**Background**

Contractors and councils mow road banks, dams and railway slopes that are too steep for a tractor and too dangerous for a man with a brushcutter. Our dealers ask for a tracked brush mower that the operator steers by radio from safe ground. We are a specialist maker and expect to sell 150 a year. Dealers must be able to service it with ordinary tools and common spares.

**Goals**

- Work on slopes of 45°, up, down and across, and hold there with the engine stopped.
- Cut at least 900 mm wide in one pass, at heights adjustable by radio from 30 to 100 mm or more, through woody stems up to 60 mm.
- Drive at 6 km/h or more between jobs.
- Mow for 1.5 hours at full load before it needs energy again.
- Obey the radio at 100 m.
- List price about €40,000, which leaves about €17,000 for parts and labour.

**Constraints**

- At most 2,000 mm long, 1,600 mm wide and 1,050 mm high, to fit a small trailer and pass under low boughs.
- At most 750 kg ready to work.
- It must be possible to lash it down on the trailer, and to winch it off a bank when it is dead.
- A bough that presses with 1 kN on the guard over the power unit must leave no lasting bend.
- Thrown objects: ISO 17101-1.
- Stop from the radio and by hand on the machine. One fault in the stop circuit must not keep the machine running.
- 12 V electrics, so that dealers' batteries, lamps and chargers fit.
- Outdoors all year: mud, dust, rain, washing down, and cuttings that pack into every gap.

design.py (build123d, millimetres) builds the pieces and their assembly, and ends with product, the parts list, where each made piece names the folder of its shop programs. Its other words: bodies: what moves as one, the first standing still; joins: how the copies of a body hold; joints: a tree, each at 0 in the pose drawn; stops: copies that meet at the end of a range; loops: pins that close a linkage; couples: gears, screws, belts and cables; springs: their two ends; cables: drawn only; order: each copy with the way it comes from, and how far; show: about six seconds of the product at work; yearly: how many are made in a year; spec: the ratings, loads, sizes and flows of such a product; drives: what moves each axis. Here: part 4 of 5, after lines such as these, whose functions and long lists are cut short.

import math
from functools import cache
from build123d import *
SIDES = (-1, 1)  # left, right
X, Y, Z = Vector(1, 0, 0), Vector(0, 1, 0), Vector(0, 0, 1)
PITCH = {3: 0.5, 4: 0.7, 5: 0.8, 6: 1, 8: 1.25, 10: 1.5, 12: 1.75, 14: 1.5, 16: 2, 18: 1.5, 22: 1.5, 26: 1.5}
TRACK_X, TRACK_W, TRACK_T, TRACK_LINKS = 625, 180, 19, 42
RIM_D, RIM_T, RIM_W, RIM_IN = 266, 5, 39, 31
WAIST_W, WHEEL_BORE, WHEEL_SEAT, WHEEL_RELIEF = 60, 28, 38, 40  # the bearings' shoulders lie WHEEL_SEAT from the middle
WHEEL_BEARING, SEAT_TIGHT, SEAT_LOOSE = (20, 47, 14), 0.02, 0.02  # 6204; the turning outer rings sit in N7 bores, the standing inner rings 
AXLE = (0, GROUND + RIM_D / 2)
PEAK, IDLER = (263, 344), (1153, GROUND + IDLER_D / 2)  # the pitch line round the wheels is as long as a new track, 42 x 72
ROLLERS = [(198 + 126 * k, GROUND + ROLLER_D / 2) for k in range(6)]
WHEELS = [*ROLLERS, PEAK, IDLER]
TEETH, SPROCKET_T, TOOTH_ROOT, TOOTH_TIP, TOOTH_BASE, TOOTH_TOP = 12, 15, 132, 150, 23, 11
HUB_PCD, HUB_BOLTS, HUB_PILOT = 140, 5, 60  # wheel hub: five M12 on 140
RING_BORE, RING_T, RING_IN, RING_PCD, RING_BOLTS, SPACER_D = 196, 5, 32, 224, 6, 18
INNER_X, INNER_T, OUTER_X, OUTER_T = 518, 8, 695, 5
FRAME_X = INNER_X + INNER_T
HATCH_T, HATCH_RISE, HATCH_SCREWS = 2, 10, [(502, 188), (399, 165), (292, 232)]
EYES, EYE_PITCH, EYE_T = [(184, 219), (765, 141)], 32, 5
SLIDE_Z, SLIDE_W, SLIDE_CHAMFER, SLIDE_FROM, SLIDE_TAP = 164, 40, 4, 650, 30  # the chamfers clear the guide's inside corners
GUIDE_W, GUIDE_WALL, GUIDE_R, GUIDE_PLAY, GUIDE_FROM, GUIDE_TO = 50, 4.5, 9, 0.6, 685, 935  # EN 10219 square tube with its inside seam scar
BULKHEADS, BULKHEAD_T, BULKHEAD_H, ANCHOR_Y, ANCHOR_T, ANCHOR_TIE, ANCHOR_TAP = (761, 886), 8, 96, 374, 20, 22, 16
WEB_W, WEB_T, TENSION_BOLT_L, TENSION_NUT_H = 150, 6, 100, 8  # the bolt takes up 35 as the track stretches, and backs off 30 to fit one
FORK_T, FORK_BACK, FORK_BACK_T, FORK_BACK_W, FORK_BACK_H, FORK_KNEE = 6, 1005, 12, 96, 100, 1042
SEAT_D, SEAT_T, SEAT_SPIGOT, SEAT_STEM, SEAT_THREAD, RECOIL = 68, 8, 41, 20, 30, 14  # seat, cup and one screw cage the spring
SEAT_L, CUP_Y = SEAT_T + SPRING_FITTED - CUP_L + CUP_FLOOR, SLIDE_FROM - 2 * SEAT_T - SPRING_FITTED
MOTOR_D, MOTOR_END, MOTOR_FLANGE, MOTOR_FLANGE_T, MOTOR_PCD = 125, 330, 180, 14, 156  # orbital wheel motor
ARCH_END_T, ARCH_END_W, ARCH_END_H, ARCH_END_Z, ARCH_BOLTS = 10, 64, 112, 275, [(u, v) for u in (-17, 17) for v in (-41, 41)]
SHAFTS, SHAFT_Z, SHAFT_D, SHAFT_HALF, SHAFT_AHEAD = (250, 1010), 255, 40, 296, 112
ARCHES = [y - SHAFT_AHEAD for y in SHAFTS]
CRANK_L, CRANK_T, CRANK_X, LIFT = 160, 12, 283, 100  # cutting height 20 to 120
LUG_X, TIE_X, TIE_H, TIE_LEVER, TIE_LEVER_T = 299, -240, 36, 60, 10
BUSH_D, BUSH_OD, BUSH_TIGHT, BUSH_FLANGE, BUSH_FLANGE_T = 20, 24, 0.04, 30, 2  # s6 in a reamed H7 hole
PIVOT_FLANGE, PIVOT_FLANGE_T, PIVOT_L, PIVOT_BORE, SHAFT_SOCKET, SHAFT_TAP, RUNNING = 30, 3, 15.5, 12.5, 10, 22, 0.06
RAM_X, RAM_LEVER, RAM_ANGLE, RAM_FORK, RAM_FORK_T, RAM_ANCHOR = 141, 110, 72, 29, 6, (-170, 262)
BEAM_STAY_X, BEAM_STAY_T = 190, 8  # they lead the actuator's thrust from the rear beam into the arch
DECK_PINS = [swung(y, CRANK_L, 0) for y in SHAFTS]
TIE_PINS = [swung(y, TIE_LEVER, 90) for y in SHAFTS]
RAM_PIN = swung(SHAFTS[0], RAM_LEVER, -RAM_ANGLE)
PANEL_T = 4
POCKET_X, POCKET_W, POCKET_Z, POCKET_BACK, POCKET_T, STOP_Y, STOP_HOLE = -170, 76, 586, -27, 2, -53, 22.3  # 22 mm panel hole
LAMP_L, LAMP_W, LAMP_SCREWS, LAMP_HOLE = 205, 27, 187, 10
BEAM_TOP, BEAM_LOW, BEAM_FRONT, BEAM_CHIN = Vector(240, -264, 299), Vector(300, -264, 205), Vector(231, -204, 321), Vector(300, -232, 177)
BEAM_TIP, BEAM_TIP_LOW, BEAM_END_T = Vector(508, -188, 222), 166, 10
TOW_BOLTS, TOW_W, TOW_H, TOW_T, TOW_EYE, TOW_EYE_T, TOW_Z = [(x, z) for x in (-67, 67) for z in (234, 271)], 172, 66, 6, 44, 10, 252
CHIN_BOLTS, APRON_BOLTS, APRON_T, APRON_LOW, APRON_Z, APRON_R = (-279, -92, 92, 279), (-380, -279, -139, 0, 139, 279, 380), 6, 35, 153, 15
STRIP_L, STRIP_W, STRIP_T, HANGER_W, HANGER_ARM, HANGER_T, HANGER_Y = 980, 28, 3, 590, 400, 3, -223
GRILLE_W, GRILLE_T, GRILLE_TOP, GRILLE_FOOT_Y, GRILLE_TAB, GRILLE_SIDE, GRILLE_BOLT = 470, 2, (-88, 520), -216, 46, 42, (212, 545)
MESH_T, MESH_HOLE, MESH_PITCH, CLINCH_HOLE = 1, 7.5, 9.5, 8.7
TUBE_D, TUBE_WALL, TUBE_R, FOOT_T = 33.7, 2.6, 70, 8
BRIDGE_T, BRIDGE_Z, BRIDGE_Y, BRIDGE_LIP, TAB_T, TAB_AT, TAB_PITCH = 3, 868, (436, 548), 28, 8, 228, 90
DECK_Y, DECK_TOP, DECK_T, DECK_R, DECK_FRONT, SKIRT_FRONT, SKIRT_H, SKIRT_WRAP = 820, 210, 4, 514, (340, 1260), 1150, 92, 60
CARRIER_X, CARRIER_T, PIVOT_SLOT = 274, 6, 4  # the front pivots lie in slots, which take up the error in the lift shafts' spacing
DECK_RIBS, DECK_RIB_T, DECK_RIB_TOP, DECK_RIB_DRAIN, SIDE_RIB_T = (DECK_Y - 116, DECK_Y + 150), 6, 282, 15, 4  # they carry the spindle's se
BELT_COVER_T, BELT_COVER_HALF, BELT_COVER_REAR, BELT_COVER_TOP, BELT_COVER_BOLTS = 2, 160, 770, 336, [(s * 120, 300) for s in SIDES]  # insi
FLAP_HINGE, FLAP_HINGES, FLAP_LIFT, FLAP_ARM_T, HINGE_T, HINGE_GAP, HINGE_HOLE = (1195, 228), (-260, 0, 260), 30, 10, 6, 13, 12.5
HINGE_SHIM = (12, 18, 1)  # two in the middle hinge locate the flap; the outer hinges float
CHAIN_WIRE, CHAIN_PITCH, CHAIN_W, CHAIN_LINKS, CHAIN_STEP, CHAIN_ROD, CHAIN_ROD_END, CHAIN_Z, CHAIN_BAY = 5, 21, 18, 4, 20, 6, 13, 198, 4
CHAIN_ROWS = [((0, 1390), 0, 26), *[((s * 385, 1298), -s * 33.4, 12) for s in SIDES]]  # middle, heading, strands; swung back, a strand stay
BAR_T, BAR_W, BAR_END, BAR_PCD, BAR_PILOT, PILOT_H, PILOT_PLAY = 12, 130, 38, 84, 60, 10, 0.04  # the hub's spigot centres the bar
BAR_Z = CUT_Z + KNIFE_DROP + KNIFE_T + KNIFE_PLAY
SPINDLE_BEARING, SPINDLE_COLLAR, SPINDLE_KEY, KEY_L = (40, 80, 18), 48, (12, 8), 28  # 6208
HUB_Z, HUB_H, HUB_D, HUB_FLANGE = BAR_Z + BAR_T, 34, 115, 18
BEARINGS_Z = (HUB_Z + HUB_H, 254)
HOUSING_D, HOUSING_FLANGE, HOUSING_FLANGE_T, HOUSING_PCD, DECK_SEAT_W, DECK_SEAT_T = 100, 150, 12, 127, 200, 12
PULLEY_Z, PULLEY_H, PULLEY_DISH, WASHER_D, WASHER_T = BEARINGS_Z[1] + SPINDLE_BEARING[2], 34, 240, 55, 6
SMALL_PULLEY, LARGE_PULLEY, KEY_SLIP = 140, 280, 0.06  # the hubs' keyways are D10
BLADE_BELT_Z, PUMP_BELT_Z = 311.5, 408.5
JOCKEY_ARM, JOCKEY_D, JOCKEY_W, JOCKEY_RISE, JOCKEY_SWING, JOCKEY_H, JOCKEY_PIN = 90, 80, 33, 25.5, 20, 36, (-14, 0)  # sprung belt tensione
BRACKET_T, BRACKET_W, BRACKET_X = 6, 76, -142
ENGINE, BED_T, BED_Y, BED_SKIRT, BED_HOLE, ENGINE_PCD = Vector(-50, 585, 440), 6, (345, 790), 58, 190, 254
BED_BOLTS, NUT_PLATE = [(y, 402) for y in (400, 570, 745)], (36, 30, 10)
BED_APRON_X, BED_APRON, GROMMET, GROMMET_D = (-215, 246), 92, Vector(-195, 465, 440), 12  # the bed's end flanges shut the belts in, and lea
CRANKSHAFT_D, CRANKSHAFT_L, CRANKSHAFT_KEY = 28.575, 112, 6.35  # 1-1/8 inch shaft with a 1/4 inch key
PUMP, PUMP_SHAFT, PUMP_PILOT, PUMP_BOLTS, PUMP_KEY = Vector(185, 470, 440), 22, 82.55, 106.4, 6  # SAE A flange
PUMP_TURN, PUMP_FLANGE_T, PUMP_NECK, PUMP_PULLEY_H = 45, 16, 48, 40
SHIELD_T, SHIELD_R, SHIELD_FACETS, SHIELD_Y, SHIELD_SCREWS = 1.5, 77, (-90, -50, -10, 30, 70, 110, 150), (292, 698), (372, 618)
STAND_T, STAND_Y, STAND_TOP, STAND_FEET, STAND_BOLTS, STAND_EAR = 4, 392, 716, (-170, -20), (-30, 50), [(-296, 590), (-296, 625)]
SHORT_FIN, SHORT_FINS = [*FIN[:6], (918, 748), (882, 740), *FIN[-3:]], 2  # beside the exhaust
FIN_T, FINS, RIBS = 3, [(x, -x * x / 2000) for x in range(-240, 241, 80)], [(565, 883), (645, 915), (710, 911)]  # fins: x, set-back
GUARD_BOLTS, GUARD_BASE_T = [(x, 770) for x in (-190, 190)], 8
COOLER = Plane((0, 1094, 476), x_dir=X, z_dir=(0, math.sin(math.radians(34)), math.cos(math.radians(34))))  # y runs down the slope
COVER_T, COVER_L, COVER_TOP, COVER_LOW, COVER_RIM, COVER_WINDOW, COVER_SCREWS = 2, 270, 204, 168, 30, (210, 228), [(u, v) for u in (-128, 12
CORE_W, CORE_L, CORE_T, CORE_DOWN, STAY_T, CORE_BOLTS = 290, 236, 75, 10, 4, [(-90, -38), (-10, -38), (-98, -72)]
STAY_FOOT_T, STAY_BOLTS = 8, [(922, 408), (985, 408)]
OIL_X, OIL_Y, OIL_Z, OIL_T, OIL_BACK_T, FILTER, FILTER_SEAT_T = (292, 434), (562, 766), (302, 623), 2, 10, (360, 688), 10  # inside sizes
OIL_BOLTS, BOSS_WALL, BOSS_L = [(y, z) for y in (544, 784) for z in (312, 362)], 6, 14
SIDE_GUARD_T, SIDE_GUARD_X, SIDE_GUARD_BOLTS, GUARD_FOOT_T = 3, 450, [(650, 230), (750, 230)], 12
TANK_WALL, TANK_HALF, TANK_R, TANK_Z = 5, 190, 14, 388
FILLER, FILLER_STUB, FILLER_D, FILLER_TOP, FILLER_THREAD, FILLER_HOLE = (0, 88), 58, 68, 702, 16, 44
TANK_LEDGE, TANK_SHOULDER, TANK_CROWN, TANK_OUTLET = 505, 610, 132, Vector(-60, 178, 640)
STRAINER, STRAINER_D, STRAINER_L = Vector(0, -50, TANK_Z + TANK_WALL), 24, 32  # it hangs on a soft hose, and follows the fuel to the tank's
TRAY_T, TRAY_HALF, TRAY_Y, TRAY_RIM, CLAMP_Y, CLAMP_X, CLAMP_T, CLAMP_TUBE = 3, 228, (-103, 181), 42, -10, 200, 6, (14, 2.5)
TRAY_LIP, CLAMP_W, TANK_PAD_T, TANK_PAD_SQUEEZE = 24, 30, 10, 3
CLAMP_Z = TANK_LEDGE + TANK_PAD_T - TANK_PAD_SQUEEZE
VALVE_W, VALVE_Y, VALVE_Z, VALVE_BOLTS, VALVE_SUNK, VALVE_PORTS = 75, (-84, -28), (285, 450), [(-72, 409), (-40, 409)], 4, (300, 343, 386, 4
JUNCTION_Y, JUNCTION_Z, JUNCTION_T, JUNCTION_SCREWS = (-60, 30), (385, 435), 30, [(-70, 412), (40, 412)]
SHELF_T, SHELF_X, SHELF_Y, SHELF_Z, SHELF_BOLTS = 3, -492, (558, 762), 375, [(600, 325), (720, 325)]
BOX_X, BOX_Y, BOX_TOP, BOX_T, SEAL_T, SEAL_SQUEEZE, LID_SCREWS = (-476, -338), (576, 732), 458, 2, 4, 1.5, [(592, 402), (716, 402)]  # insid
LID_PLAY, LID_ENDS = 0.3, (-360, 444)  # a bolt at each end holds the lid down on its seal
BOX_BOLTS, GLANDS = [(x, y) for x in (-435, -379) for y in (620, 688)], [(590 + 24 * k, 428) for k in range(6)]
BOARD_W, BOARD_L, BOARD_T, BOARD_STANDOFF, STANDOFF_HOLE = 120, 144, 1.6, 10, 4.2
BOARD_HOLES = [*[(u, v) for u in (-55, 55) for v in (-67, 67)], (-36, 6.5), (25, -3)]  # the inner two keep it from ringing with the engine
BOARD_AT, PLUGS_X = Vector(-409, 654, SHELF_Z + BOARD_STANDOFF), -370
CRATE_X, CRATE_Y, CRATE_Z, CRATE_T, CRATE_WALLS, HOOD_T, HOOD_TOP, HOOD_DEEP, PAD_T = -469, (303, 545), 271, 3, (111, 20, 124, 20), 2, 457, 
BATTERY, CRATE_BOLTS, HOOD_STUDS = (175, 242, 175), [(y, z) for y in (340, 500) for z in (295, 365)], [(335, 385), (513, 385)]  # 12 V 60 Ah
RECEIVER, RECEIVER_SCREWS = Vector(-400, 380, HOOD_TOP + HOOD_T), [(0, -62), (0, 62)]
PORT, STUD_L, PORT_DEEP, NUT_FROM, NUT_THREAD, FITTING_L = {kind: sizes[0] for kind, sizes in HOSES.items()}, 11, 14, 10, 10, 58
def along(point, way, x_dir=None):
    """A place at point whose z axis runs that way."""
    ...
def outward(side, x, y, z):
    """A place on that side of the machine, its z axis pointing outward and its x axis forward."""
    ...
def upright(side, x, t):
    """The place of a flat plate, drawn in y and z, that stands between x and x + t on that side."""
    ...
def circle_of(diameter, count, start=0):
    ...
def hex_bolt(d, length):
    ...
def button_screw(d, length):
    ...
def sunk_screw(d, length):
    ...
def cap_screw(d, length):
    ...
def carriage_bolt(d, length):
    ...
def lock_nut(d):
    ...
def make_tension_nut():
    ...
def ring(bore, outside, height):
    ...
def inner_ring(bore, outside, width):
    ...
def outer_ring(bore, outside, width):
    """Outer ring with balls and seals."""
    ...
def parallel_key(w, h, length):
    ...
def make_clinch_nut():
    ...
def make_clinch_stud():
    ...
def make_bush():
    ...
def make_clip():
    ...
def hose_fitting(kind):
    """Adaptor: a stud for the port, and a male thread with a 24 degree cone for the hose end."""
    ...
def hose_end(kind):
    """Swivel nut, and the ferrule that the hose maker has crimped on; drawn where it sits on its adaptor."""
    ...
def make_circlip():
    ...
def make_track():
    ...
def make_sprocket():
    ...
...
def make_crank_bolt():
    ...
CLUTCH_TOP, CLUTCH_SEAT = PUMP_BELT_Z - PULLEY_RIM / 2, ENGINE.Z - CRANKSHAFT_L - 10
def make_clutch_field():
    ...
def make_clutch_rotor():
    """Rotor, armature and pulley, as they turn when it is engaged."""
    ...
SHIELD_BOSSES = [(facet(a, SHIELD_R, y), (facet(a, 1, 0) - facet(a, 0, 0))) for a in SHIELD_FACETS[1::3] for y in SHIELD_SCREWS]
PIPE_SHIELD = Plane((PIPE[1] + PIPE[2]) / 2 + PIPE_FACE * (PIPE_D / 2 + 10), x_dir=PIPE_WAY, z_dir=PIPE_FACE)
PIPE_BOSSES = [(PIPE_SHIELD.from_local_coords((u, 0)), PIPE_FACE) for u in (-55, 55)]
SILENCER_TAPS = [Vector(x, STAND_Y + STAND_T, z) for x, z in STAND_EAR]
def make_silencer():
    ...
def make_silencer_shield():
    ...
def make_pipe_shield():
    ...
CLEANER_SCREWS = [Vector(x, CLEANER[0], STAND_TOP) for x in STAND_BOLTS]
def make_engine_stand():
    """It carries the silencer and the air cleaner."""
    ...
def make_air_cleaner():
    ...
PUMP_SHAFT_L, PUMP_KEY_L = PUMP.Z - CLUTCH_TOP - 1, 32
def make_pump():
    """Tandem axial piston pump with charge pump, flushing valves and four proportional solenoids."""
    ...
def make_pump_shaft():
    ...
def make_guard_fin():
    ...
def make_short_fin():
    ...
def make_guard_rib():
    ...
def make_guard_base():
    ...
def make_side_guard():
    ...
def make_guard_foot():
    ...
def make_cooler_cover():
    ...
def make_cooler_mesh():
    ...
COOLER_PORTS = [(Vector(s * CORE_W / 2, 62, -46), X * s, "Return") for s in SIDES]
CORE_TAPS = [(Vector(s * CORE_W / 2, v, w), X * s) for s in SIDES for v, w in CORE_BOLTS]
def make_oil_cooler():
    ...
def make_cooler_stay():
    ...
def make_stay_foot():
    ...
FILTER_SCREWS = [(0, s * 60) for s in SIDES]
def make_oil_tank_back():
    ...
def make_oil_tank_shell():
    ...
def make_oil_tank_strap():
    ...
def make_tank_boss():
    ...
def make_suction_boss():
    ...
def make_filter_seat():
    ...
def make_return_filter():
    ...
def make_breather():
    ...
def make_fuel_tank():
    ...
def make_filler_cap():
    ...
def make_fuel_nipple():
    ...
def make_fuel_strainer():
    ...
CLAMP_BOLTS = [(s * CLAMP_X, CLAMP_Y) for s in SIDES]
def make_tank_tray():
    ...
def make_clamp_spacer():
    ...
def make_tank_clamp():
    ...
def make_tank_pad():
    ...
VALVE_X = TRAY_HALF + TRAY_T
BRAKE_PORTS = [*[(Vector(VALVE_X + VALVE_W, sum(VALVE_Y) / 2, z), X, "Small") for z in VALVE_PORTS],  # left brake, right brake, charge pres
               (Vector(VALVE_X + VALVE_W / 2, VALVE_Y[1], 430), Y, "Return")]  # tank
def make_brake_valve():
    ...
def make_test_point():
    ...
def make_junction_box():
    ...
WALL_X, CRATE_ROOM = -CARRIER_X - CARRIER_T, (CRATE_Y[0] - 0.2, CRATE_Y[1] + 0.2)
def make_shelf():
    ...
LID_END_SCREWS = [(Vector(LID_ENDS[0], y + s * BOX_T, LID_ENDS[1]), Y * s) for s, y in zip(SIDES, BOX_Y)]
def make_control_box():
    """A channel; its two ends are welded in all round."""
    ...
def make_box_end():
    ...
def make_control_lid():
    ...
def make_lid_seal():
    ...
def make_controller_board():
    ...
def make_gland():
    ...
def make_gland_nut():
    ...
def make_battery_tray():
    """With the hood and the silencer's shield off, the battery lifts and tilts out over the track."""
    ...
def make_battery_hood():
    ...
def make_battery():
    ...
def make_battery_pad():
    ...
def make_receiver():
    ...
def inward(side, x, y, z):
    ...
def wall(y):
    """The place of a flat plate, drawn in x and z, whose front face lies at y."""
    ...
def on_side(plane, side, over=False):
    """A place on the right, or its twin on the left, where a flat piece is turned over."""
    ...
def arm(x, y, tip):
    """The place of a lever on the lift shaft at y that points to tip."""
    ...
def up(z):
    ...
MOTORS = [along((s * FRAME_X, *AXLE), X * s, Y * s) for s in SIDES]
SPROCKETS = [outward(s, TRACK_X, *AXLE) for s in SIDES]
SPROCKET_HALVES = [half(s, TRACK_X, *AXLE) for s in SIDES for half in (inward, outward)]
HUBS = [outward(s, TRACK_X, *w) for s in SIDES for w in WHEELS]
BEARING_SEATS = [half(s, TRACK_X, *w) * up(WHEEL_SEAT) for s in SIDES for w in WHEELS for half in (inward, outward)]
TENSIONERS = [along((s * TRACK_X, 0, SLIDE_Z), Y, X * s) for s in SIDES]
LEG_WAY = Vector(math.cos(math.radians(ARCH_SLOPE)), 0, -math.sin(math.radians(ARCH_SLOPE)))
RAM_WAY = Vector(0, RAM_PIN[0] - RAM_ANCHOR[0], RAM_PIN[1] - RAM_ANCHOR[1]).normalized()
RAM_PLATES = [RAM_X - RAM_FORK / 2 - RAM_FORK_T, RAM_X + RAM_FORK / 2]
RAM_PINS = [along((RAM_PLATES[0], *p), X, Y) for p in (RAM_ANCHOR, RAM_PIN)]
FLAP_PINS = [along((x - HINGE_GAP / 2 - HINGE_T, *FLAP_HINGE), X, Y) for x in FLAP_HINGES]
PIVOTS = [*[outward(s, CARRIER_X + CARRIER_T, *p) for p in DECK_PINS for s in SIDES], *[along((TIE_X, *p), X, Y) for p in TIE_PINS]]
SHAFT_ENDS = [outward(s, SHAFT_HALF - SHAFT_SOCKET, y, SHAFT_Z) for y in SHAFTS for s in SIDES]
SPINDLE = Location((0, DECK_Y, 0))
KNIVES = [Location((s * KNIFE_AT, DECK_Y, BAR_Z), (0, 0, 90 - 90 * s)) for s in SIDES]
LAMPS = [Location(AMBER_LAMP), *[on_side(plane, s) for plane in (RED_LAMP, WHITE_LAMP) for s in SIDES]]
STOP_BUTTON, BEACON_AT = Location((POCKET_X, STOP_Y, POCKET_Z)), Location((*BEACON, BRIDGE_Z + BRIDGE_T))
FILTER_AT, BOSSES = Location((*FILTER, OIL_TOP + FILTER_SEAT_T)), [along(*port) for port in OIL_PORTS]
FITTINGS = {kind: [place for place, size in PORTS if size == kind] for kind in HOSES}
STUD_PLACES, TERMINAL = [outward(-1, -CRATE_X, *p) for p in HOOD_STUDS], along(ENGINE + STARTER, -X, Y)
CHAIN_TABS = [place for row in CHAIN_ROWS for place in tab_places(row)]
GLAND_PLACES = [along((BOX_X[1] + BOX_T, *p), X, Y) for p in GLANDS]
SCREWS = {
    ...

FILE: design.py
    "Cage bolt": ("ISO4017 M8x25", [along(p, foot.z_dir) * up(FOOT_T) for foot, bolts in ((REAR_FOOT, REAR_FOOT_BOLTS), (FRONT_FOOT, FRONT_FOOT_BOLTS)) for p in foot_bolts(foot, bolts)]),
    "Bridge bolt": ("ISO4017 M8x12", [on_side(TAB.offset(TAB_T / 2 + BRIDGE_T), s) * Location((u, s * v)) for s in SIDES for u, v in TAB_BOLTS]),
    "Beacon screw": ("ISO7380 M5x10", [along(p, -Z) for p in BEACON_SCREWS]),
    "Lamp screw": ("ISO7380 M4x10", [lamp * Location((s * LAMP_SCREWS / 2, 0, 6)) for lamp in LAMPS for s in SIDES]),
    "Mount screw": ("ISO7380 M4x10", [place * up(PANEL_T) for place in CLIP_PLACES]),
    "Stay bolt": ("ISO4017 M8x12", [outward(s, CORE_W / 2 + STAY_T, *p) for s in SIDES for p in STAY_BOLTS]),
    "Core bolt": ("ISO4017 M8x16", [Location(COOLER) * along(*tap) * up(STAY_T) for tap in CORE_TAPS]),
    "Cover screw": ("ISO7380 M6x12", [Location(COOLER) * Location((*p, COVER_T)) for p in COVER_SCREWS]),
    "Clamp bolt": ("ISO4017 M8x150", [Location((*p, CLAMP_Z + CLAMP_T)) for p in CLAMP_BOLTS]),
    "Valve screw": ("ISO4762 M6x80", [outward(1, VALVE_X + VALVE_W - VALVE_SUNK, *p) for p in VALVE_BOLTS]),
    "Junction screw": ("ISO7380 M6x12", [outward(-1, VALVE_X + 4, *p) for p in JUNCTION_SCREWS]),
    "Housing bolt": ("ISO4017 M10x25", [SPINDLE * Location((*p, DECK_TOP + DECK_SEAT_T + HOUSING_FLANGE_T)) for p in HOUSING_BOLTS]),
    "Spindle bolt": ("ISO4017 M16x35", [SPINDLE * along((0, 0, HUB_Z - PILOT_H - WASHER_T), -Z), SPINDLE * up(PULLEY_Z + PULLEY_H + WASHER_T)]),
    "Blade bolt": ("ISO4017 M12x30", [SPINDLE * along((*p, BAR_Z), -Z) for p in BAR_BOLTS]),
    "Knife bolt": ("ISO4017 M16x45", [k * along((0, 0, -KNIFE_SLEEVE[1] - KNIFE_SLEEVE[3]), -Z) for k in KNIVES]),
    "Bed bolt": ("ISO4017 M10x25", [outward(s, CARRIER_X + CARRIER_T, *p) for s in SIDES for p in BED_BOLTS]),
    "Engine bolt": ("ISO4017 M10x25", [along(p - Z * BED_T, -Z) for p in ENGINE_BOLTS]),
    "Pump bolt": ("DIN603 M10x40", [along(p - Z * BED_T, -Z, X.rotate(Axis.Z, PUMP_TURN)) for p in PUMP_SCREWS]),
    "Pump pulley bolt": ("ISO4017 M8x20", [along((PUMP.X, PUMP.Y, CLUTCH_TOP - 2.5), -Z)]),
    "Tensioner bolt": ("ISO4017 M10x60", [place * up(JOCKEY_H) for place in JOCKEY_PLACES]),
    "Belt cover bolt": ("ISO4017 M6x10", [along((x, BELT_COVER_FRONT + BELT_COVER_T, z), Y) for x, z in BELT_COVER_BOLTS]),
    "Guard bolt": ("ISO4017 M8x16", [along((*p, ENGINE.Z - BED_T), -Z) for p in GUARD_BOLTS]),
    "Stand bolt": ("ISO4017 M6x12", [Location(p + Z * STAND_T) for p in STAND_SCREWS]),
    "Silencer bolt": ("ISO4017 M8x16", [along(p - Y * STAND_T, -Y) for p in SILENCER_TAPS]),
    "Cleaner bolt": ("ISO4017 M8x16", [along(p - Z * STAND_T, -Z) for p in CLEANER_SCREWS]),
    "Shield screw": ("ISO7380 M6x10", [along(*boss) * up(SHIELD_T) for boss in SHIELD_BOSSES + PIPE_BOSSES]),
    "Tank bolt": ("ISO4017 M6x16", [outward(1, CARRIER_X + CARRIER_T + OIL_BACK_T, *p) for p in OIL_BOLTS]),
    "Filter screw": ("ISO4762 M8x20", [FILTER_AT * Location((*p, 12)) for p in FILTER_SCREWS]),
    "Side guard bolt": ("ISO4017 M8x16", [outward(1, SIDE_GUARD_X + SIDE_GUARD_T, *p) for p in SIDE_GUARD_BOLTS]),
    "Tray bolt": ("ISO4017 M6x10", [outward(-1, CRATE_T - WALL_X, *p) for p in CRATE_BOLTS + SHELF_BOLTS]),
    "Receiver screw": ("ISO7380 M6x12", [Location(RECEIVER + Vector(*p, 4)) for p in RECEIVER_SCREWS]),
    "Box screw": ("ISO7380 M6x16", [Location((*p, SHELF_Z + BOX_T)) for p in BOX_BOLTS]),
    "Board screw": ("ISO4762 M3x6", [Location(BOARD_AT + Vector(*p, BOARD_T)) for p in BOARD_HOLES]),
    "Lid screw": ("ISO7380 M6x10", [outward(-1, 2 * BOX_T - BOX_X[0], *p) for p in LID_SCREWS]),

    "Lid end bolt": ("ISO4017 M6x10", [along(*screw) * up(LID_PLAY + BOX_T) for screw in LID_END_SCREWS]),
}
# Washers: the screws that they lie under, and their bore, outside and thickness
WASHERS = {"Bed washer": ("Bed bolt", (10.5, 20, 2)), "Blade washer": ("Blade bolt", (13, 24, 2.5)), "Recoil washer": ("Seat screw", (13, 30, 6)),
           "Apron end washer": ("Apron end screw", (8.4, 24, 2))}
SCREWS |= {screw: (SCREWS[screw][0], [place * up(size[2]) for place in SCREWS[screw][1]]) for screw, size in WASHERS.values()}
# Lock nuts: the screws that they sit on, and the grip of each
NUTS = {
    "Ring nut": ("Ring bolt", [2 * (RING_IN + RING_T)]), "Eye nut": ("Eye bolt", [EYE_T + OUTER_T]), "Rear arch nut": ("Wing bolt", [INNER_T + PANEL_T]),
    "Nose nut": ("Nose bolt", [INNER_T + PANEL_T]), "Apron nut": ("Apron screw", [STRIP_T + APRON_T + HANGER_T]),
    "Cage nut": ("Cage bolt", [FOOT_T + PANEL_T]), "Clamp nut": ("Clamp bolt", [CLAMP_Z + CLAMP_T - TANK_Z + TRAY_T]),
    "Pivot nut": ("Pivot bolt", [PIVOT_L + PIVOT_FLANGE_T + t for t in 4 * [CARRIER_T] + 2 * [TIE_LEVER_T]]), "Knife nut": ("Knife bolt", [KNIFE_SLEEVE[1] + KNIFE_SLEEVE[3] + BAR_T]),
    "Hanger nut": ("Hanger screw", [PANEL_T + HANGER_T]), "Box nut": ("Box screw", [BOX_T + SHELF_T]), "Pump nut": ("Pump bolt", [BED_T + PUMP_FLANGE_T]),
    "Tensioner nut": ("Tensioner bolt", [JOCKEY_H + BRACKET_T, JOCKEY_H + BED_T]),
}
CLINCH_NUTS = [*[along((s * GRILLE_BOLT[0], GRILLE_TOP[0], GRILLE_BOLT[1]), Y) for s in SIDES], *[along((BOX_X[0], *p), X) for p in LID_SCREWS],
               *[along(RECEIVER + Vector(*p, -HOOD_T), -Z) for p in RECEIVER_SCREWS], *[along(at - way * BOX_T, -way) for at, way in LID_END_SCREWS],
               *[along(p, -BEAM_DECK.z_dir) * up(PANEL_T) for p in GRILLE_FEET], *[inward(s, TRAY_HALF, *p) for s, places in zip(SIDES, (JUNCTION_SCREWS, VALVE_BOLTS)) for p in places]]


def thread_of(name):
    return [int(v) for v in SCREWS[name][0].split("M")[1].split("x")]


def screws(name):
    shape = {"ISO4017": hex_bolt, "ISO7380": button_screw, "ISO4762": cap_screw, "ISO10642": sunk_screw, "DIN603": carriage_bolt}[SCREWS[name][0].split()[0]](*thread_of(name))
    return [place * shape for place in SCREWS[name][1]]


def washers(name):
    screw, size = WASHERS[name]
    return each([place * up(-size[2]) for place in SCREWS[screw][1]], ring(*size))


def nut_places(name):
    screw, grips = NUTS[name]
    return [place * along((0, 0, -grips[k % len(grips)]), -Z) for k, place in enumerate(SCREWS[screw][1])]


def nuts(name):
    return each(nut_places(name), lock_nut(thread_of(NUTS[name][0])[0]))


def each(places, piece):
    return [place * piece for place in places]


if __name__ == "__main__":
    roller, idler, lamp_base, lens, bush = make_roller(), make_idler(), make_lamp_base(), make_lamp_lens(), make_bush()
    here, engine, cooler = Location(), Location(ENGINE), Location(COOLER)
    assembly = Compound(children=[
        upright(-1, INNER_X, INNER_T) * make_left_inner_plate(),  # Left inner plate-1
        upright(1, INNER_X, INNER_T) * make_right_inner_plate(),  # Right inner plate-1
        *each([Location(Plane.YZ.offset(s * TRACK_X)) for s in SIDES], make_track()),  # Track
        Location((-OUTER_X, 0, 0)) * make_left_outer_plate(),  # Left outer plate-1
        Location((OUTER_X, 0, 0)) * make_right_outer_plate(),  # Right outer plate-1
        Location((-OUTER_X - OUTER_T, 0, 0)) * make_left_hatch(),  # Left hatch-1
        Location((OUTER_X + OUTER_T, 0, 0)) * make_right_hatch(),  # Right hatch-1
        *each([outward(s, OUTER_X + OUTER_T, *p) for s in SIDES for p in HATCH_SCREWS], make_hatch_spacer()),  # Hatch spacer
        *each([along((s * (OUTER_X + OUTER_T), *p), X * s, Y * s) for s in SIDES for p in EYES], make_lashing_eye()),  # Lashing eye
        *each([along((s * TRACK_X, y + BULKHEAD_T / 2, SLIDE_Z), -Y * s, X * s) for s in SIDES for y in BULKHEADS], make_guide_bulkhead()),  # Guide bulkhead
        *each([along((s * TRACK_X, ANCHOR_BOLT[0], SLIDE_Z), -Y * s, X * s) for s in SIDES], make_tension_bulkhead()),  # Tension bulkhead
        *each([Location((s * (FRAME_X + WEB_W / 2), BULKHEADS[0] - WEB_L / 2, SLIDE_Z + BULKHEAD_H / 2 - WEB_T)) for s in SIDES], make_tension_web()),  # Tension web
        *each([inward(s, OUTER_X, *EYES[1]) for s in SIDES], make_eye_seat()),  # Eye seat
        *each([t * up(GUIDE_FROM) for t in TENSIONERS], make_guide_tube()),  # Guide tube
        *each([t * up(SLIDE_FROM) for t in TENSIONERS], make_slide_bar()),  # Slide bar
        *each([along((s * TRACK_X, FORK_BACK - FORK_BACK_T, SLIDE_Z + (SLIDE_W - FORK_BACK_H) / 2), Y, X) for s in SIDES], make_fork_back()),  # Fork back
        *each([Location((s * TRACK_X, 0, 0)) for s in SIDES], make_left_fork_cheek()),  # Left fork cheek
        *each([Location((s * TRACK_X, 0, 0)) for s in SIDES], make_right_fork_cheek()),  # Right fork cheek
        *each([t * along((0, 0, SLIDE_FROM), -Z) for t in TENSIONERS], make_spring_seat()),  # Spring seat
        *each([t * up(CUP_Y) for t in TENSIONERS], make_spring_cup()),  # Spring cup
        *each([t * up(CUP_Y - SEAT_T) for t in TENSIONERS], make_thrust_plug()),  # Thrust plug
        *each([t * up(CUP_Y + SEAT_T) for t in TENSIONERS], make_recoil_spring()),  # Recoil spring
        *each([t * along((0, 0, ANCHOR_Y), -Z) for t in TENSIONERS], make_tension_nut()),  # Tension nut
        *each([outward(s, TRACK_X, *w) for s in SIDES for w in ROLLERS], roller),  # Roller
        *each([outward(s, TRACK_X, *w) for s in SIDES for w in (PEAK, IDLER)], idler),  # Idler
        *each(BEARING_SEATS, outer_ring(*WHEEL_BEARING)),  # Wheel bearing outer
        *each(BEARING_SEATS, inner_ring(*WHEEL_BEARING)),  # Wheel bearing inner
        *each([outward(s, TRACK_X, *w) for s in SIDES for w in WHEELS[:-1]], make_roller_axle()),  # Roller axle
        *each([outward(s, TRACK_X, *IDLER) for s in SIDES], make_idler_axle()),  # Idler axle
        *each([hub * up(AXLE_OUT - SLEEVE_L) for hub in HUBS], make_axle_sleeve()),  # Axle sleeve
        *each([hub * up(-WHEEL_SEAT) for hub in HUBS], make_bearing_spacer()),  # Bearing spacer
        *each(MOTORS, make_wheel_motor()),  # Wheel motor
        *each([outward(s, FRAME_X, *AXLE) for s in SIDES], make_wheel_hub()),  # Wheel hub
        *each([w * up(-SPROCKET_T / 2) for w in SPROCKETS], make_sprocket()),  # Sprocket
        *each([h * up(RING_IN) for h in SPROCKET_HALVES], make_side_ring()),  # Side ring
        *each([h * up(RIM_IN) for h in SPROCKET_HALVES], make_sprocket_rim()),  # Sprocket rim
        *each([h * Location((*p, SPROCKET_T / 2)) for h in SPROCKET_HALVES for p in circle_of(RING_PCD, RING_BOLTS)], make_ring_spacer()),  # Ring spacer
        *each([Location((0, y, ARCH_KNEE.Z)) for y in ARCHES], make_arch_tube()),  # Arch tube
        *each([on_side(Plane(ARCH_KNEE + Y * y, x_dir=LEG_WAY, z_dir=LEG_WAY.cross(Y)), s) for y in ARCHES for s in SIDES], make_arch_leg()),  # Arch leg
        *each([outward(s, INNER_X - ARCH_END_T, y, ARCH_END_Z) for y in ARCHES for s in SIDES], make_arch_end()),  # Arch end
        *each([upright(s, LUG_X, CRANK_T) * Location((y, SHAFT_Z)) for y in SHAFTS for s in SIDES], make_shaft_lug()),  # Shaft lug
        *each([along((0, y, SHAFT_Z), X) for y in SHAFTS], make_lift_shaft()),  # Lift shaft
        *each([arm(x, y, pin) for y, pin in zip(SHAFTS, DECK_PINS) for x in (-CRANK_X - CRANK_T, CRANK_X)], make_lift_crank()),  # Lift crank
        *each([arm(TIE_X - TIE_LEVER_T, y, pin) for y, pin in zip(SHAFTS, TIE_PINS)], make_tie_lever()),  # Tie lever
        *each([arm(x, SHAFTS[0], RAM_PIN) for x in RAM_PLATES], make_actuator_lever()),  # Actuator lever
        PIVOTS[4] * up(BUSH_FLANGE_T + 1) * make_tie_rod(),  # Tie rod-1
        *each([p * up(BUSH_FLANGE_T + 1) for p in PIVOTS], bush),  # Pivot bush
        *each([outward(s, LUG_X, y, SHAFT_Z) for y in SHAFTS for s in SIDES], bush),  # Shaft bush
        *each(PIVOTS, make_pivot_sleeve()),  # Pivot sleeve
        *each(SHAFT_ENDS, make_shaft_sleeve()),  # Shaft sleeve
        along((RAM_X, *RAM_ANCHOR), RAM_WAY, RAM_WAY.cross(X)) * make_actuator(),  # Lift actuator-1
        along((RAM_X, *RAM_PIN), RAM_WAY, RAM_WAY.cross(X)) * make_actuator_rod(),  # Lift actuator rod-1
        *each(RAM_PINS, make_actuator_pin()),  # Actuator pin
        *each([p * up(RAM_GRIP) for p in RAM_PINS] + [p * up(FLAP_GRIP) for p in FLAP_PINS], make_clip()),  # Pin clip
        here * make_rear_beam(),  # Rear beam-1
        here * make_left_beam_wing(),  # Left beam wing-1
        here * make_right_beam_wing(),  # Right beam wing-1
        *each([upright(s, BEAM_TIP.X, BEAM_END_T) for s in SIDES], make_beam_end()),  # Beam end
        wall(BEAM_TOP.Y + BACKING_T) * make_backing_plate(),  # Backing plate-1
        *each([upright(1, x, RAM_FORK_T) for x in RAM_PLATES], make_actuator_lug()),  # Actuator lug
        *each([upright(s, BEAM_STAY_X, BEAM_STAY_T) for s in SIDES], make_beam_stay()),  # Beam stay
        wall(BEAM_Y) * make_tow_plate(),  # Tow plate-1
        Location((0, BEAM_Y - TOW_T, TOW_Z - TOW_EYE_T / 2)) * make_tow_eye(),  # Tow eye-1
        here * make_apron_hanger(),  # Apron hanger-1
        here * make_rubber_apron(),  # Rubber apron-1
        wall(HANGER_Y - APRON_T) * Location((0, APRON_Z)) * make_apron_strip(),  # Apron strip-1
        here * make_rear_grille(),  # Rear grille-1
        Location(GRILLE.offset(-MESH_T)) * make_grille_mesh(),  # Grille mesh-1
        *each(CLINCH_NUTS, make_clinch_nut()),  # Clinch nut
        here * make_rear_top_panel(),  # Rear top panel-1
        here * make_left_rear_wing(),  # Left rear wing-1
        here * make_right_rear_wing(),  # Right rear wing-1
        *each(CLIP_PLACES, make_tie_mount()),  # Tie mount
        here * make_stop_pocket(),  # Stop pocket-1
        STOP_BUTTON * make_stop_body(),  # Emergency stop body-1
        STOP_BUTTON * make_stop_head(),  # Emergency stop head-1
        STOP_BUTTON * make_stop_contacts(),  # Emergency stop contacts-1
        on_side(ISOLATOR, -1) * make_isolator(),  # Battery isolator-1
        on_side(ISOLATOR, -1) * make_isolator_nut(),  # Isolator nut-1
        LAMPS[0] * lamp_base,  # Amber lamp-1
        *each(LAMPS[1:3], lamp_base),  # Red lamp
        *each(LAMPS[3:], lamp_base),  # White lamp
        LAMPS[0] * lens,  # Amber lens-1
        *each(LAMPS[1:3], lens),  # Red lens
        *each(LAMPS[3:], lens),  # White lens
        here * make_nose_panel(),  # Nose panel-1
        here * make_left_nose_wing(),  # Left nose wing-1
        here * make_right_nose_wing(),  # Right nose wing-1
        here * make_left_rail(),  # Left rail-1
        here * make_right_rail(),  # Right rail-1
        here * make_hoop(),  # Hoop-1
        *each([on_side(GUSSET, s, over=True) for s in SIDES], make_gusset()),  # Gusset
        *each([on_side(REAR_FOOT, s) for s in SIDES], make_rear_foot()),  # Rear foot
        *each([on_side(FRONT_FOOT.offset(FOOT_T * (s < 0)), s, over=True) for s in SIDES], make_front_foot()),  # Front foot
        *each([on_side(TAB, s, over=True) for s in SIDES], make_bridge_tab()),  # Bridge tab
        here * make_bridge(),  # Bridge-1
        BEACON_AT * make_beacon_base(),  # Beacon base-1
        BEACON_AT * make_beacon_lens(),  # Beacon lens-1
        BEACON_AT * make_beacon_cap(),  # Beacon cap-1
        *each([upright(s, CORE_W / 2, STAY_T) for s in SIDES], make_cooler_stay()),  # Cooler stay
        *each([upright(s, CORE_W / 2 - STAY_FOOT_T, STAY_FOOT_T) for s in SIDES], make_stay_foot()),  # Stay foot
        cooler * make_oil_cooler(),  # Oil cooler-1
        cooler * up(-MESH_T) * make_cooler_mesh(),  # Cooler mesh-1
        cooler * make_cooler_cover(),  # Cooler cover-1
        here * make_tank_tray(),  # Tank tray-1
        here * make_fuel_tank(),  # Fuel tank-1
        Location((*FILLER, FILLER_TOP - FILLER_THREAD)) * ring(FILLER_STUB, FILLER_D, FILLER_THREAD),  # Filler neck-1
        Location((*FILLER, FILLER_TOP)) * make_filler_cap(),  # Filler cap-1
        along(TANK_OUTLET, Y) * make_fuel_nipple(),  # Fuel nipple-1
        along(STRAINER + Z * (STRAINER_D / 2), Y) * make_fuel_strainer(),  # Fuel strainer-1
        *each([Location((*p, TANK_Z)) for p in CLAMP_BOLTS], make_clamp_spacer()),  # Clamp spacer
        up(CLAMP_Z) * make_tank_clamp(),  # Tank clamp-1
        Location((0, CLAMP_Y, CLAMP_Z - TANK_PAD_T)) * make_tank_pad(),  # Tank pad-1
        here * make_brake_valve(),  # Brake valve-1
        along(*BRAKE_PORTS[3][:2]) * make_test_point(),  # Test point-1
        here * make_junction_box(),  # Junction box-1
        SPINDLE * up(DECK_TOP - DECK_T) * make_deck_top(),  # Deck top-1
        *each([Location((0, DECK_Y, DECK_TOP - DECK_T - SKIRT_H / 2), (0, turn, 0)) for turn in (180, 0)], make_deck_skirt()),  # Deck skirt
        SPINDLE * up(DECK_TOP) * make_spindle_seat(),  # Spindle seat-1
        wall(DECK_RIBS[0] + DECK_RIB_T) * make_rear_rib(),  # Rear rib-1
        wall(BELT_COVER_FRONT) * make_front_rib(),  # Front rib-1
        *each([upright(s, BELT_COVER_HALF + (BELT_COVER_T - SIDE_RIB_T) / 2, SIDE_RIB_T) for s in SIDES], make_side_rib()),  # Side rib
        here * make_tensioner_bracket(),  # Tensioner bracket-1
        here * make_belt_cover(),  # Belt cover-1
        upright(-1, CARRIER_X, CARRIER_T) * make_left_carrier(),  # Left carrier-1
        upright(1, CARRIER_X, CARRIER_T) * make_right_carrier(),  # Right carrier-1
        upright(1, SIDE_GUARD_X - GUARD_FOOT_T, GUARD_FOOT_T) * make_guard_foot(),  # Guard foot-1
        *each([p * up(z) for p in FLAP_PINS for z in (0, HINGE_T + HINGE_GAP)], make_hinge_lug()),  # Hinge lug
        *each([p * up(HINGE_T + (HINGE_GAP - FLAP_ARM_T) / 2) for p in FLAP_PINS], make_flap_arm()),  # Flap arm
        *each([FLAP_PINS[1] * up(HINGE_T + z) for z in (0, HINGE_GAP - HINGE_SHIM[2])], ring(*HINGE_SHIM)),  # Hinge shim
        *each(FLAP_PINS, make_flap_pin()),  # Flap pin
        here * make_front_flap(),  # Front flap-1
        *each(CHAIN_TABS, make_chain_tab()),  # Chain tab
        row_place(CHAIN_ROWS[0]) * make_long_chain_rod(),  # Long chain rod-1
        *each([row_place(row) for row in CHAIN_ROWS[1:]], make_short_chain_rod()),  # Short chain rod
        *each([row_place(row) * along((0, 0, s * (row_half(row) + CHAIN_TAB_T)), Z * s) for row in CHAIN_ROWS for s in SIDES], lock_nut(6)),  # Chain rod nut
        *each([row_place(row) * up((k + 0.5) * CHAIN_STEP - row_half(row)) for row in CHAIN_ROWS for k in range(row[2])], make_chain()),  # Chain
        SPINDLE * make_spindle_housing(),  # Spindle housing-1
        SPINDLE * make_spindle(),  # Spindle-1
        *each([SPINDLE * up(z) for z in BEARINGS_Z], outer_ring(*SPINDLE_BEARING)),  # Spindle bearing outer
        *each([SPINDLE * up(z) for z in BEARINGS_Z], inner_ring(*SPINDLE_BEARING)),  # Spindle bearing inner
        SPINDLE * up(PULLEY_Z) * make_circlip(),  # Bore circlip-1
        *each([SPINDLE * along((SPINDLE_BEARING[0] / 2 - KEYWAY_DEEP, 0, z), X, Z) for z in SPINDLE_KEYS], parallel_key(*SPINDLE_KEY, KEY_L)),  # Spindle key
        SPINDLE * up(HUB_Z) * make_blade_hub(),  # Blade hub-1
        SPINDLE * up(PULLEY_Z) * make_blade_pulley(),  # Blade pulley-1
        *each([SPINDLE * up(z) for z in (HUB_Z - PILOT_H - WASHER_T, PULLEY_Z + PULLEY_H)], make_clamp_washer()),  # Clamp washer
        SPINDLE * up(BAR_Z) * make_blade_bar(),  # Blade bar-1
        *each([k * up(-KNIFE_SLEEVE[1]) for k in KNIVES], make_knife()),  # Knife
        *each([k * along((0, 0, 0), -Z) for k in KNIVES], make_knife_bush()),  # Knife bush
        here * make_engine_bed(),  # Engine bed-1
        Location(GROMMET) * make_grommet(),  # Grommet-1
        *each([inward(s, CARRIER_X - BED_T, *p) for s in SIDES for p in BED_BOLTS], make_nut_plate()),  # Nut plate
        along(TORQUE_POST, -Z) * make_torque_post(),  # Torque post-1
        Location((TORQUE_POST.X, TORQUE_POST.Y, TORQUE_ARM_Z)) * make_torque_bush(),  # Torque bush-1
        engine * make_engine_block(),  # Engine block-1
        engine * make_engine_shroud(),  # Engine shroud-1
        engine * make_engine_oil_filter(),  # Engine oil filter-1
        TERMINAL * make_main_fuse(),  # Main fuse-1
        TERMINAL * up(FUSE_EYE_T) * lock_nut(8),  # Terminal nut-1
        here * make_silencer(),  # Silencer-1
        engine * make_crankshaft(),  # Crankshaft-1
        engine * along((CRANKSHAFT_D / 2 - 3.5, 0, CRANK_SHOULDER - 2 - CRANK_KEY_L / 2), X, Z) * parallel_key(CRANKSHAFT_KEY, CRANKSHAFT_KEY, CRANK_KEY_L),  # Crank key-1
        engine * along((0, 0, CRANK_SHOULDER), -Z, X) * make_crank_pulley(),  # Crank pulley-1
        engine * up(-ENGINE.Z) * make_clutch_field(),  # Clutch field-1
        engine * up(-ENGINE.Z) * make_clutch_rotor(),  # Clutch rotor-1
        along((ENGINE.X, ENGINE.Y, CLUTCH_SEAT), -Z) * make_crank_bolt(),  # Crank bolt-1
        Location(PUMP) * make_pump(),  # Tandem pump-1
        Location(PUMP) * make_pump_shaft(),  # Pump shaft-1
        Location(PUMP) * along((PUMP_SHAFT / 2 - 3.5, 0, CRANK_SHOULDER - 2 - PUMP_KEY_L / 2), X, Z) * parallel_key(PUMP_KEY, PUMP_KEY, PUMP_KEY_L),  # Pump key-1
        Location(PUMP) * along((0, 0, CRANK_SHOULDER), -Z, X) * make_pump_pulley(),  # Pump pulley-1
        along((PUMP.X, PUMP.Y, CLUTCH_TOP), -Z) * ring(9, 34, 2.5),  # Pump washer-1
        up(BLADE_BELT_Z) * v_belt((0, DECK_Y), LARGE_PULLEY, JOCKEY_ROLLERS[0]),  # Blade belt-1
        up(PUMP_BELT_Z) * v_belt((PUMP.X, PUMP.Y), SMALL_PULLEY, JOCKEY_ROLLERS[1]),  # Pump belt-1
        *each(JOCKEY_PLACES, make_tensioner_base()),  # Tensioner base
        *each(JOCKEY_PLACES, make_tensioner_arm()),  # Tensioner arm
        *each([place * up(-JOCKEY_W / 2) for place in JOCKEY_ROLLERS], make_tensioner_roller()),  # Tensioner roller
        here * make_engine_stand(),  # Engine stand-1
        here * make_air_cleaner(),  # Air cleaner-1
        here * make_silencer_shield(),  # Silencer shield-1
        Location(PIPE_SHIELD) * make_pipe_shield(),  # Pipe shield-1
        up(ENGINE.Z) * make_guard_base(),  # Guard base-1

        *each([along((x, y, 0), X, Y) for x, y in FINS[:SHORT_FINS]], make_short_fin()),  # Short fin
        *each([along((x, y, 0), X, Y) for x, y in FINS[SHORT_FINS:]], make_guard_fin()),  # Guard fin
        *each([Location((0, y, z)) for z, y in RIBS], make_guard_rib()),  # Guard rib
        here * make_side_guard(),  # Side guard-1
        here * make_oil_tank_back(),  # Oil tank back-1
        here * make_oil_tank_shell(),  # Oil tank shell-1
        upright(1, CARRIER_X + CARRIER_T, OIL_BACK_T) * make_oil_tank_strap(),  # Oil tank strap-1
        BOSSES[0] * make_suction_boss(),  # Suction boss-1
        *each(BOSSES[1:], make_tank_boss()),  # Tank boss
        BOSSES[1] * up(BOSS_L) * make_breather(),  # Filler breather-1
        FILTER_AT * up(-FILTER_SEAT_T) * make_filter_seat(),  # Filter seat-1
        FILTER_AT * make_return_filter(),  # Return filter-1
        *each(FITTINGS["Large"], hose_fitting("Large")),  # Large fitting
        *each(FITTINGS["Large"], hose_end("Large")),  # Large hose end
        *each(FITTINGS["Suction"], hose_fitting("Suction")),  # Suction fitting
        *each(FITTINGS["Suction"], hose_end("Suction")),  # Suction hose end
        *each(FITTINGS["Return"], hose_fitting("Return")),  # Return fitting
        *each(FITTINGS["Return"], hose_end("Return")),  # Return hose end
        *each(FITTINGS["Small"], hose_fitting("Small")),  # Small fitting
        *each(FITTINGS["Small"], hose_end("Small")),  # Small hose end
        here * make_shelf(),  # Shelf-1
        here * make_control_box(),  # Control box-1
        *each([wall(y) for y in (BOX_Y[0], BOX_Y[1] + BOX_T)], make_box_end()),  # Box end
        here * make_control_lid(),  # Control lid-1
        Location((sum(BOX_X) / 2, sum(BOX_Y) / 2, BOX_TOP - SEAL_SQUEEZE)) * make_lid_seal(),  # Lid seal-1
        *each([Location(BOARD_AT + Vector(*p, -BOARD_STANDOFF)) for p in BOARD_HOLES], ring(3, STANDOFF_HOLE, BOARD_STANDOFF)),  # Board standoff
        Location(BOARD_AT) * make_controller_board(),  # Controller board-1
        *each(GLAND_PLACES, make_gland()),  # Cable gland
        *each([g * along((0, 0, -BOX_T), -Z) for g in GLAND_PLACES], make_gland_nut()),  # Gland nut
        here * make_battery_tray(),  # Battery tray-1
        here * make_battery(),  # Battery-1
        *each([along((CRATE_X + 30, sum(CRATE_Y) / 2, HOOD_TOP), -Z, X), along((WALL_X - CRATE_T, sum(CRATE_Y) / 2, CRATE_Z + 59), -X, Z)], make_battery_pad()),  # Battery pad
        here * make_battery_hood(),  # Battery hood-1
        *each(STUD_PLACES, make_clinch_stud()),  # Hood stud
        *each([p * up(CRATE_T + HOOD_T) for p in STUD_PLACES], lock_nut(6)),  # Hood nut
        Location(RECEIVER) * make_receiver(),  # Radio receiver-1
        *screws("Axle screw"),  # Axle screw
        *screws("Axle bolt"),  # Axle bolt
        *screws("Idler bolt"),  # Idler bolt
        *screws("Seat screw"),  # Seat screw
        *screws("Tension bolt"),  # Tension bolt
        *screws("Bulkhead bolt"),  # Bulkhead bolt
        *screws("Motor screw"),  # Motor screw
        *screws("Wheel screw"),  # Wheel screw
        *screws("Ring bolt"),  # Ring bolt
        *screws("Eye bolt"),  # Eye bolt
        *screws("Eye seat bolt"),  # Eye seat bolt
        *screws("Hatch screw"),  # Hatch screw
        *screws("Frame bolt"),  # Frame bolt
        *screws("Wing bolt"),  # Wing bolt
        *screws("Nose bolt"),  # Nose bolt
        *screws("Pivot bolt"),  # Pivot bolt
        *screws("Shaft bolt"),  # Shaft bolt
        *screws("Beam screw"),  # Beam screw
        *screws("Tow screw"),  # Tow screw
        *screws("Hanger screw"),  # Hanger screw
        *screws("Apron screw"),  # Apron screw
        *screws("Apron end screw"),  # Apron end screw
        *screws("Grille foot screw"),  # Grille foot screw
        *screws("Grille top screw"),  # Grille top screw
        *screws("Cage bolt"),  # Cage bolt
        *screws("Bridge bolt"),  # Bridge bolt
        *screws("Beacon screw"),  # Beacon screw
        *screws("Lamp screw"),  # Lamp screw
        *screws("Mount screw"),  # Mount screw
        *screws("Stay bolt"),  # Stay bolt
        *screws("Core bolt"),  # Core bolt
        *screws("Cover screw"),  # Cover screw
        *screws("Clamp bolt"),  # Clamp bolt
        *screws("Valve screw"),  # Valve screw
        *screws("Junction screw"),  # Junction screw
        *screws("Housing bolt"),  # Housing bolt
        *screws("Spindle bolt"),  # Spindle bolt
        *screws("Blade bolt"),  # Blade bolt
        *screws("Knife bolt"),  # Knife bolt
        *screws("Bed bolt"),  # Bed bolt
        *screws("Engine bolt"),  # Engine bolt
        *screws("Pump bolt"),  # Pump bolt
        *screws("Pump pulley bolt"),  # Pump pulley bolt
        *screws("Tensioner bolt"),  # Tensioner bolt
        *screws("Belt cover bolt"),  # Belt cover bolt
        *screws("Guard bolt"),  # Guard bolt
        *screws("Stand bolt"),  # Stand bolt
        *screws("Silencer bolt"),  # Silencer bolt
        *screws("Cleaner bolt"),  # Cleaner bolt
        *screws("Shield screw"),  # Shield screw
        *screws("Tank bolt"),  # Tank bolt
        *screws("Filter screw"),  # Filter screw
        *screws("Side guard bolt"),  # Side guard bolt
        *screws("Tray bolt"),  # Tray bolt
        *screws("Receiver screw"),  # Receiver screw
        *screws("Box screw"),  # Box screw
        *screws("Board screw"),  # Board screw
        *screws("Lid screw"),  # Lid screw
        *screws("Lid end bolt"),  # Lid end bolt
        *washers("Bed washer"),  # Bed washer
        *washers("Blade washer"),  # Blade washer
        *washers("Recoil washer"),  # Recoil washer
        *washers("Apron end washer"),  # Apron end washer
        *nuts("Ring nut"),  # Ring nut
        *nuts("Eye nut"),  # Eye nut
        *nuts("Rear arch nut"),  # Rear arch nut
        *nuts("Nose nut"),  # Nose nut
        *nuts("Apron nut"),  # Apron nut
        *nuts("Cage nut"),  # Cage nut
        *nuts("Clamp nut"),  # Clamp nut
        *nuts("Pivot nut"),  # Pivot nut
        *nuts("Knife nut"),  # Knife nut
        *nuts("Hanger nut"),  # Hanger nut
        *nuts("Box nut"),  # Box nut
        *nuts("Pump nut"),  # Pump nut
        *nuts("Tensioner nut"),  # Tensioner nut
    ])


# ---- Product ----

def copies(name, first, last=None):
    return [f"{name}-{k}" for k in range(first, (last or first) + 1)]


def share(name, count, k):
    """The k-th lot of so many copies."""
    return copies(name, k * count + 1, (k + 1) * count)


def all_of(*names):
    return [c for name in names for c in copies(name, 1, len(SCREWS[(NUTS | WASHERS).get(name, [name])[0]][1]))]


def ones(*names):
    return [f"{name}-1" for name in names]


def thread(at, way, d, depth, male=False, pitch=None):
    """From a face into the piece, against way."""
    return {"male": male, "d": d, "pitch": pitch or PITCH[d], "from": Vector(at), "to": Vector(at) - Vector(way) * depth}


def port_threads(ports):
    return [thread(at, way, PORT[kind], PORT_DEEP) for at, way, kind in ports]


def bought(name, finish, material, grams, threads=None):
    return {"bought": name, "finish": finish, "material": material, "grams": grams, **({"threads": threads} if threads else {})}


S355, S235, DC01, WEAR, C45, FREE = "structural steel S355", "mild steel S235", "steel DC01", "wear steel 450 HB", "steel C45", "free-cutting steel 11SMnPb30"
GREY, DARK, BLACK, ORANGE, ZINC = "#6b6c70 paint", "#3a3b3e paint", "#1f2022 paint", "#f58a1f paint", "zinc steel"
MADE = [
    (S355, DARK, ["Left inner plate", "Right inner plate", "Left outer plate", "Right outer plate", "Lashing eye", "Guide bulkhead", "Tension bulkhead", "Guide tube",
                  "Tension web", "Eye seat", "Fork back", "Left fork cheek", "Right fork cheek",
                  "Side ring", "Sprocket rim", "Arch tube", "Arch leg", "Arch end", "Shaft lug", "Lift shaft", "Lift crank", "Tie lever", "Actuator lever", "Tie rod", "Backing plate",
                  "Actuator lug", "Beam stay", "Cooler stay", "Stay foot", "Rear rib", "Front rib", "Side rib", "Tensioner bracket",
                  "Spindle seat", "Left carrier", "Right carrier", "Guard foot", "Hinge lug", "Engine bed", "Nut plate", "Torque post", "Battery tray"]),
    (S355, "steel", ["Slide bar"]),
    (S235, GREY, ["Rear beam", "Left beam wing", "Right beam wing", "Beam end", "Tow plate", "Tow eye", "Rear top panel", "Left rear wing", "Right rear wing", "Stop pocket", "Nose panel",
                  "Left nose wing", "Right nose wing", "Bridge", "Front flap", "Flap arm", "Chain tab"]),
    (DC01, GREY, ["Rear grille", "Grille mesh", "Cooler cover", "Cooler mesh"]),
    (DC01, DARK, ["Left hatch", "Right hatch", "Battery hood", "Control box", "Box end", "Control lid", "Belt cover"]),
    (S235, DARK, ["Tank tray", "Tank clamp", "Shelf", "Guard base", "Guard fin", "Short fin", "Guard rib", "Side guard", "Apron hanger"]),
    (S235, BLACK, ["Engine stand", "Oil tank back", "Oil tank shell", "Oil tank strap", "Tank boss", "Suction boss", "Filter seat"]),
    (S235, ORANGE, ["Left rail", "Right rail", "Hoop", "Gusset", "Rear foot", "Front foot", "Bridge tab"]),
    (S235, ZINC, ["Apron strip", "Clamp spacer", "Long chain rod", "Short chain rod", "Clamp washer", "Bearing spacer"]),
    (WEAR, DARK, ["Sprocket", "Deck top", "Deck skirt", "Blade bar"]),
    (C45, BLACK, ["Roller", "Idler", "Spindle housing"]),
    (C45, ZINC, ["Roller axle", "Idler axle", "Pivot sleeve", "Shaft sleeve", "Actuator pin", "Flap pin", "Blade hub", "Blade pulley", "Crank pulley", "Pump pulley",
                 "Spring seat", "Spring cup"]),
    (FREE, ZINC, ["Axle sleeve", "Ring spacer", "Hatch spacer", "Thrust plug"]),
    ("alloy steel 42CrMo4", "blackened steel", ["Spindle", "Knife", "Knife bush"]),
    ("spring steel", BLACK, ["Recoil spring"]),
    ("stainless steel 304", "stainless steel", ["Silencer shield", "Pipe shield"]),
    ("rubber", "black rubber", ["Rubber apron"]),
    ("foam", "black rubber", ["Lid seal", "Battery pad", "Tank pad"]),
    ("HDPE", "#303032 plastic", ["Fuel tank"]),
    ("FR4", "green plastic", ["Controller board"]),
]
PIECES = {name: {"folder": name.lower().replace(" ", "_"), "material": material, "finish": finish} for material, finish, names in MADE for name in names}
PIECES["Tension bulkhead"]["threads"] = [thread((0, 0, ANCHOR_T / 2), Z, 16, ANCHOR_T)]
for rod, row in zip(("Long chain rod", "Short chain rod"), CHAIN_ROWS):
    PIECES[rod]["threads"] = [thread(Z * s * (row_half(row) + CHAIN_ROD_END), Z * s, CHAIN_ROD, CHAIN_ROD_END, True) for s in SIDES]
ENGINE_UNIT = "petrol engine, air-cooled two cylinder V 779 cc, 20 kW at 3600 rpm, vertical shaft, with silencer, 12 V starter motor, 26 A alternator and electronic governor with CAN input and speed sensor"
MOTOR_UNIT = "hydraulic orbital wheel motor 250 cc, 175 bar, with taper roller bearings and spring-applied brake 600 N m"
PUMP_UNIT = "tandem axial piston pump 2 x 12 cc, 175 bar, with charge pump, check, relief, bypass and flushing valves and four 12 V 1.5 A proportional solenoids"
RAM_UNIT = "heavy-duty electric linear actuator 12 V 10 A, 6000 N, holds 18000 N, 5 mm/s, stroke 70, self-locking, with end switches and potentiometer"
CLUTCH_UNIT = "electromagnetic blade clutch with brake, 12 V 4 A, 240 N m, with pulley 140 for two XPA ribs"
JOCKEY_UNIT = "sprung belt tensioner 25 N m, arm 90, with flat roller 80 x 33 on a sealed ball bearing"
STOP_UNIT, BEACON_UNIT = "latching emergency stop mushroom with yellow collar, IP67, for a 22 mm hole", "LED beacon 12 V 10 W"
LAMP_COLOURS = {"Amber": "#d98a1c plastic", "Red": "#b8322c plastic", "White": "#c9ccd0 plastic"}
WHEEL_BEARING_UNIT, SPINDLE_BEARING_UNIT = "sealed ball bearing 6204-2RS, 20 x 47 x 14", "sealed ball bearing 6208-2RS C3, 40 x 80 x 18"
BUSH_UNIT = bought("flanged bronze bush 20 x 24 x 12", "bronze", "bronze", 21)
PIECES |= {
    "Track": bought("rubber track 180 x 72 x 42, with steel crossbars and cords", "#2b2d2d rubber", "rubber", 32000),
    "Wheel bearing outer": bought(WHEEL_BEARING_UNIT, "steel", "bearing steel", 78), "Wheel bearing inner": bought(WHEEL_BEARING_UNIT, "steel", "bearing steel", 30),
    "Spindle bearing outer": bought(SPINDLE_BEARING_UNIT, "steel", "bearing steel", 270), "Spindle bearing inner": bought(SPINDLE_BEARING_UNIT, "steel", "bearing steel", 100),
    "Wheel motor": bought(MOTOR_UNIT, BLACK, "cast iron", 17000, port_threads(MOTOR_PORTS) + [thread(p, -Z, 12, MOTOR_FLANGE_T) for p in circle_of(MOTOR_PCD, 4, 45)]),
    "Wheel hub": bought(MOTOR_UNIT, DARK, "steel", 5000, [thread((*p, HUB_FACE - FRAME_X), Z, 12, 18) for p in circle_of(HUB_PCD, HUB_BOLTS, 18)]),
    "Tension nut": {"bought": "ISO4035 M16"}, "Chain rod nut": {"bought": "ISO7040 M6"}, "Pin clip": {"bought": "DIN6799 8"},
    "Hood stud": {"bought": "STUD M6x16"}, "Hood nut": {"bought": "ISO7040 M6"}, "Terminal nut": {"bought": "ISO7040 M8"}, "Bed washer": {"bought": "ISO7089 M10"},
    "Blade washer": {"bought": "ISO7089 M12"}, "Recoil washer": bought("heavy washer DIN 7349 M12, 13 x 30 x 6", ZINC, "steel", 27),
    "Apron end washer": bought("wide washer M8, 8.4 x 24 x 2", ZINC, "steel", 6),
    "Hinge shim": bought("shim ring 12 x 18 x 1, steel, DIN 988", "steel", "steel", 1),
    "Bore circlip": bought("bore circlip DIN 472 80 x 2.5, groove 83.5 x 2.65", "blackened spring steel", "spring steel", 24),
    "Tensioner base": bought(JOCKEY_UNIT, "aluminium", "aluminium and steel", 450), "Tensioner arm": bought(JOCKEY_UNIT, ZINC, "steel", 330),
    "Tensioner roller": bought(JOCKEY_UNIT, BLACK, "steel", 380),
    "Grommet": bought("rubber grommet for a 12 mm hole, 12 x 6, 6 mm panel", "black rubber", "rubber NBR", 2),
    "Tie mount": bought("cable-tie mount with M4 insert", "black plastic", "PA6", 3, [thread((0, 0, 0), Z, 4, 7.5)]),
    "Main fuse": bought("terminal fuse 35 A 58 V in its holder for an M8 stud", "red plastic", "copper and PA6", 45),
    "Pivot bush": BUSH_UNIT, "Shaft bush": BUSH_UNIT,
    "Lift actuator": bought(RAM_UNIT, BLACK, "aluminium and zinc", 3600), "Lift actuator rod": bought(RAM_UNIT, "chrome", "stainless steel", 800),
    "Emergency stop body": bought(STOP_UNIT, "yellow plastic", "PA6", 14, [thread((0, 0, 0), Z, 22, 13, True, 1.5)]), "Emergency stop head": bought(STOP_UNIT, "red plastic", "PA6", 14),
    "Emergency stop contacts": bought("fixing ring with 2 NC contact blocks for a 22 mm button", "grey plastic", "PA6", 32, [thread((0, 0, -POCKET_T), Z, 22, 6, False, 1.5)]),
    "Battery isolator": bought("battery isolator switch 12 V 100 A with key", ZINC, "zinc", 130, [thread((0, 0, 14), Z, 18, 18, True)]),
    "Isolator nut": bought("panel nut M18 x 1.5", ZINC, "steel", 11, [thread((0, 0, 6), Z, 18, 6)]),
    **{f"{colour} lamp": bought(f"sealed LED marker light 12 V 6 W, {colour.lower()}", "black plastic", "aluminium", 75) for colour in LAMP_COLOURS},
    **{f"{colour} lens": bought(f"sealed LED marker light 12 V 6 W, {colour.lower()}", finish, "PC", 25) for colour, finish in LAMP_COLOURS.items()},
    "Test point": bought("pressure test coupling M14 x 1.5 with cap", ZINC, "steel", 70, [thread((0, 0, 0), Z, PORT["Small"], STUD_L, True)]),
    "Junction box": bought("sealed junction box IP67, 16 ways, 12 V 15 A", "black plastic", "PA6", 140), "Clinch nut": {"bought": "CLINCH M6"},
    "Beacon base": bought(BEACON_UNIT, "black plastic", "aluminium", 180, [thread((s * 28, 0, 0), -Z, 5, 11) for s in SIDES]),
    "Beacon lens": bought(BEACON_UNIT, "#d5d7dc plastic", "PC", 90), "Beacon cap": bought(BEACON_UNIT, "black plastic", "PC", 40),
    "Oil cooler": bought("hydraulic oil cooler 6 kW with fan 12 V 70 W and thermostat", BLACK, "aluminium", 8000,
                         port_threads(COOLER_PORTS) + [thread(at, way, 8, 16) for at, way in CORE_TAPS] + [thread((*p, -MESH_T), Z, 6, 14) for p in COVER_SCREWS]),
    "Filler cap": bought("vented fuel cap 68 mm", "#3c3c3e plastic", "PA6", 70, [thread((0, 0, 0), Z, FILLER_D, FILLER_THREAD, False, 6)]),
    "Filler neck": bought("spin-weld filler neck 68 mm", "#303032 plastic", "HDPE", 15, [thread(Z * FILLER_THREAD, Z, FILLER_D, FILLER_THREAD, True, 6)]),
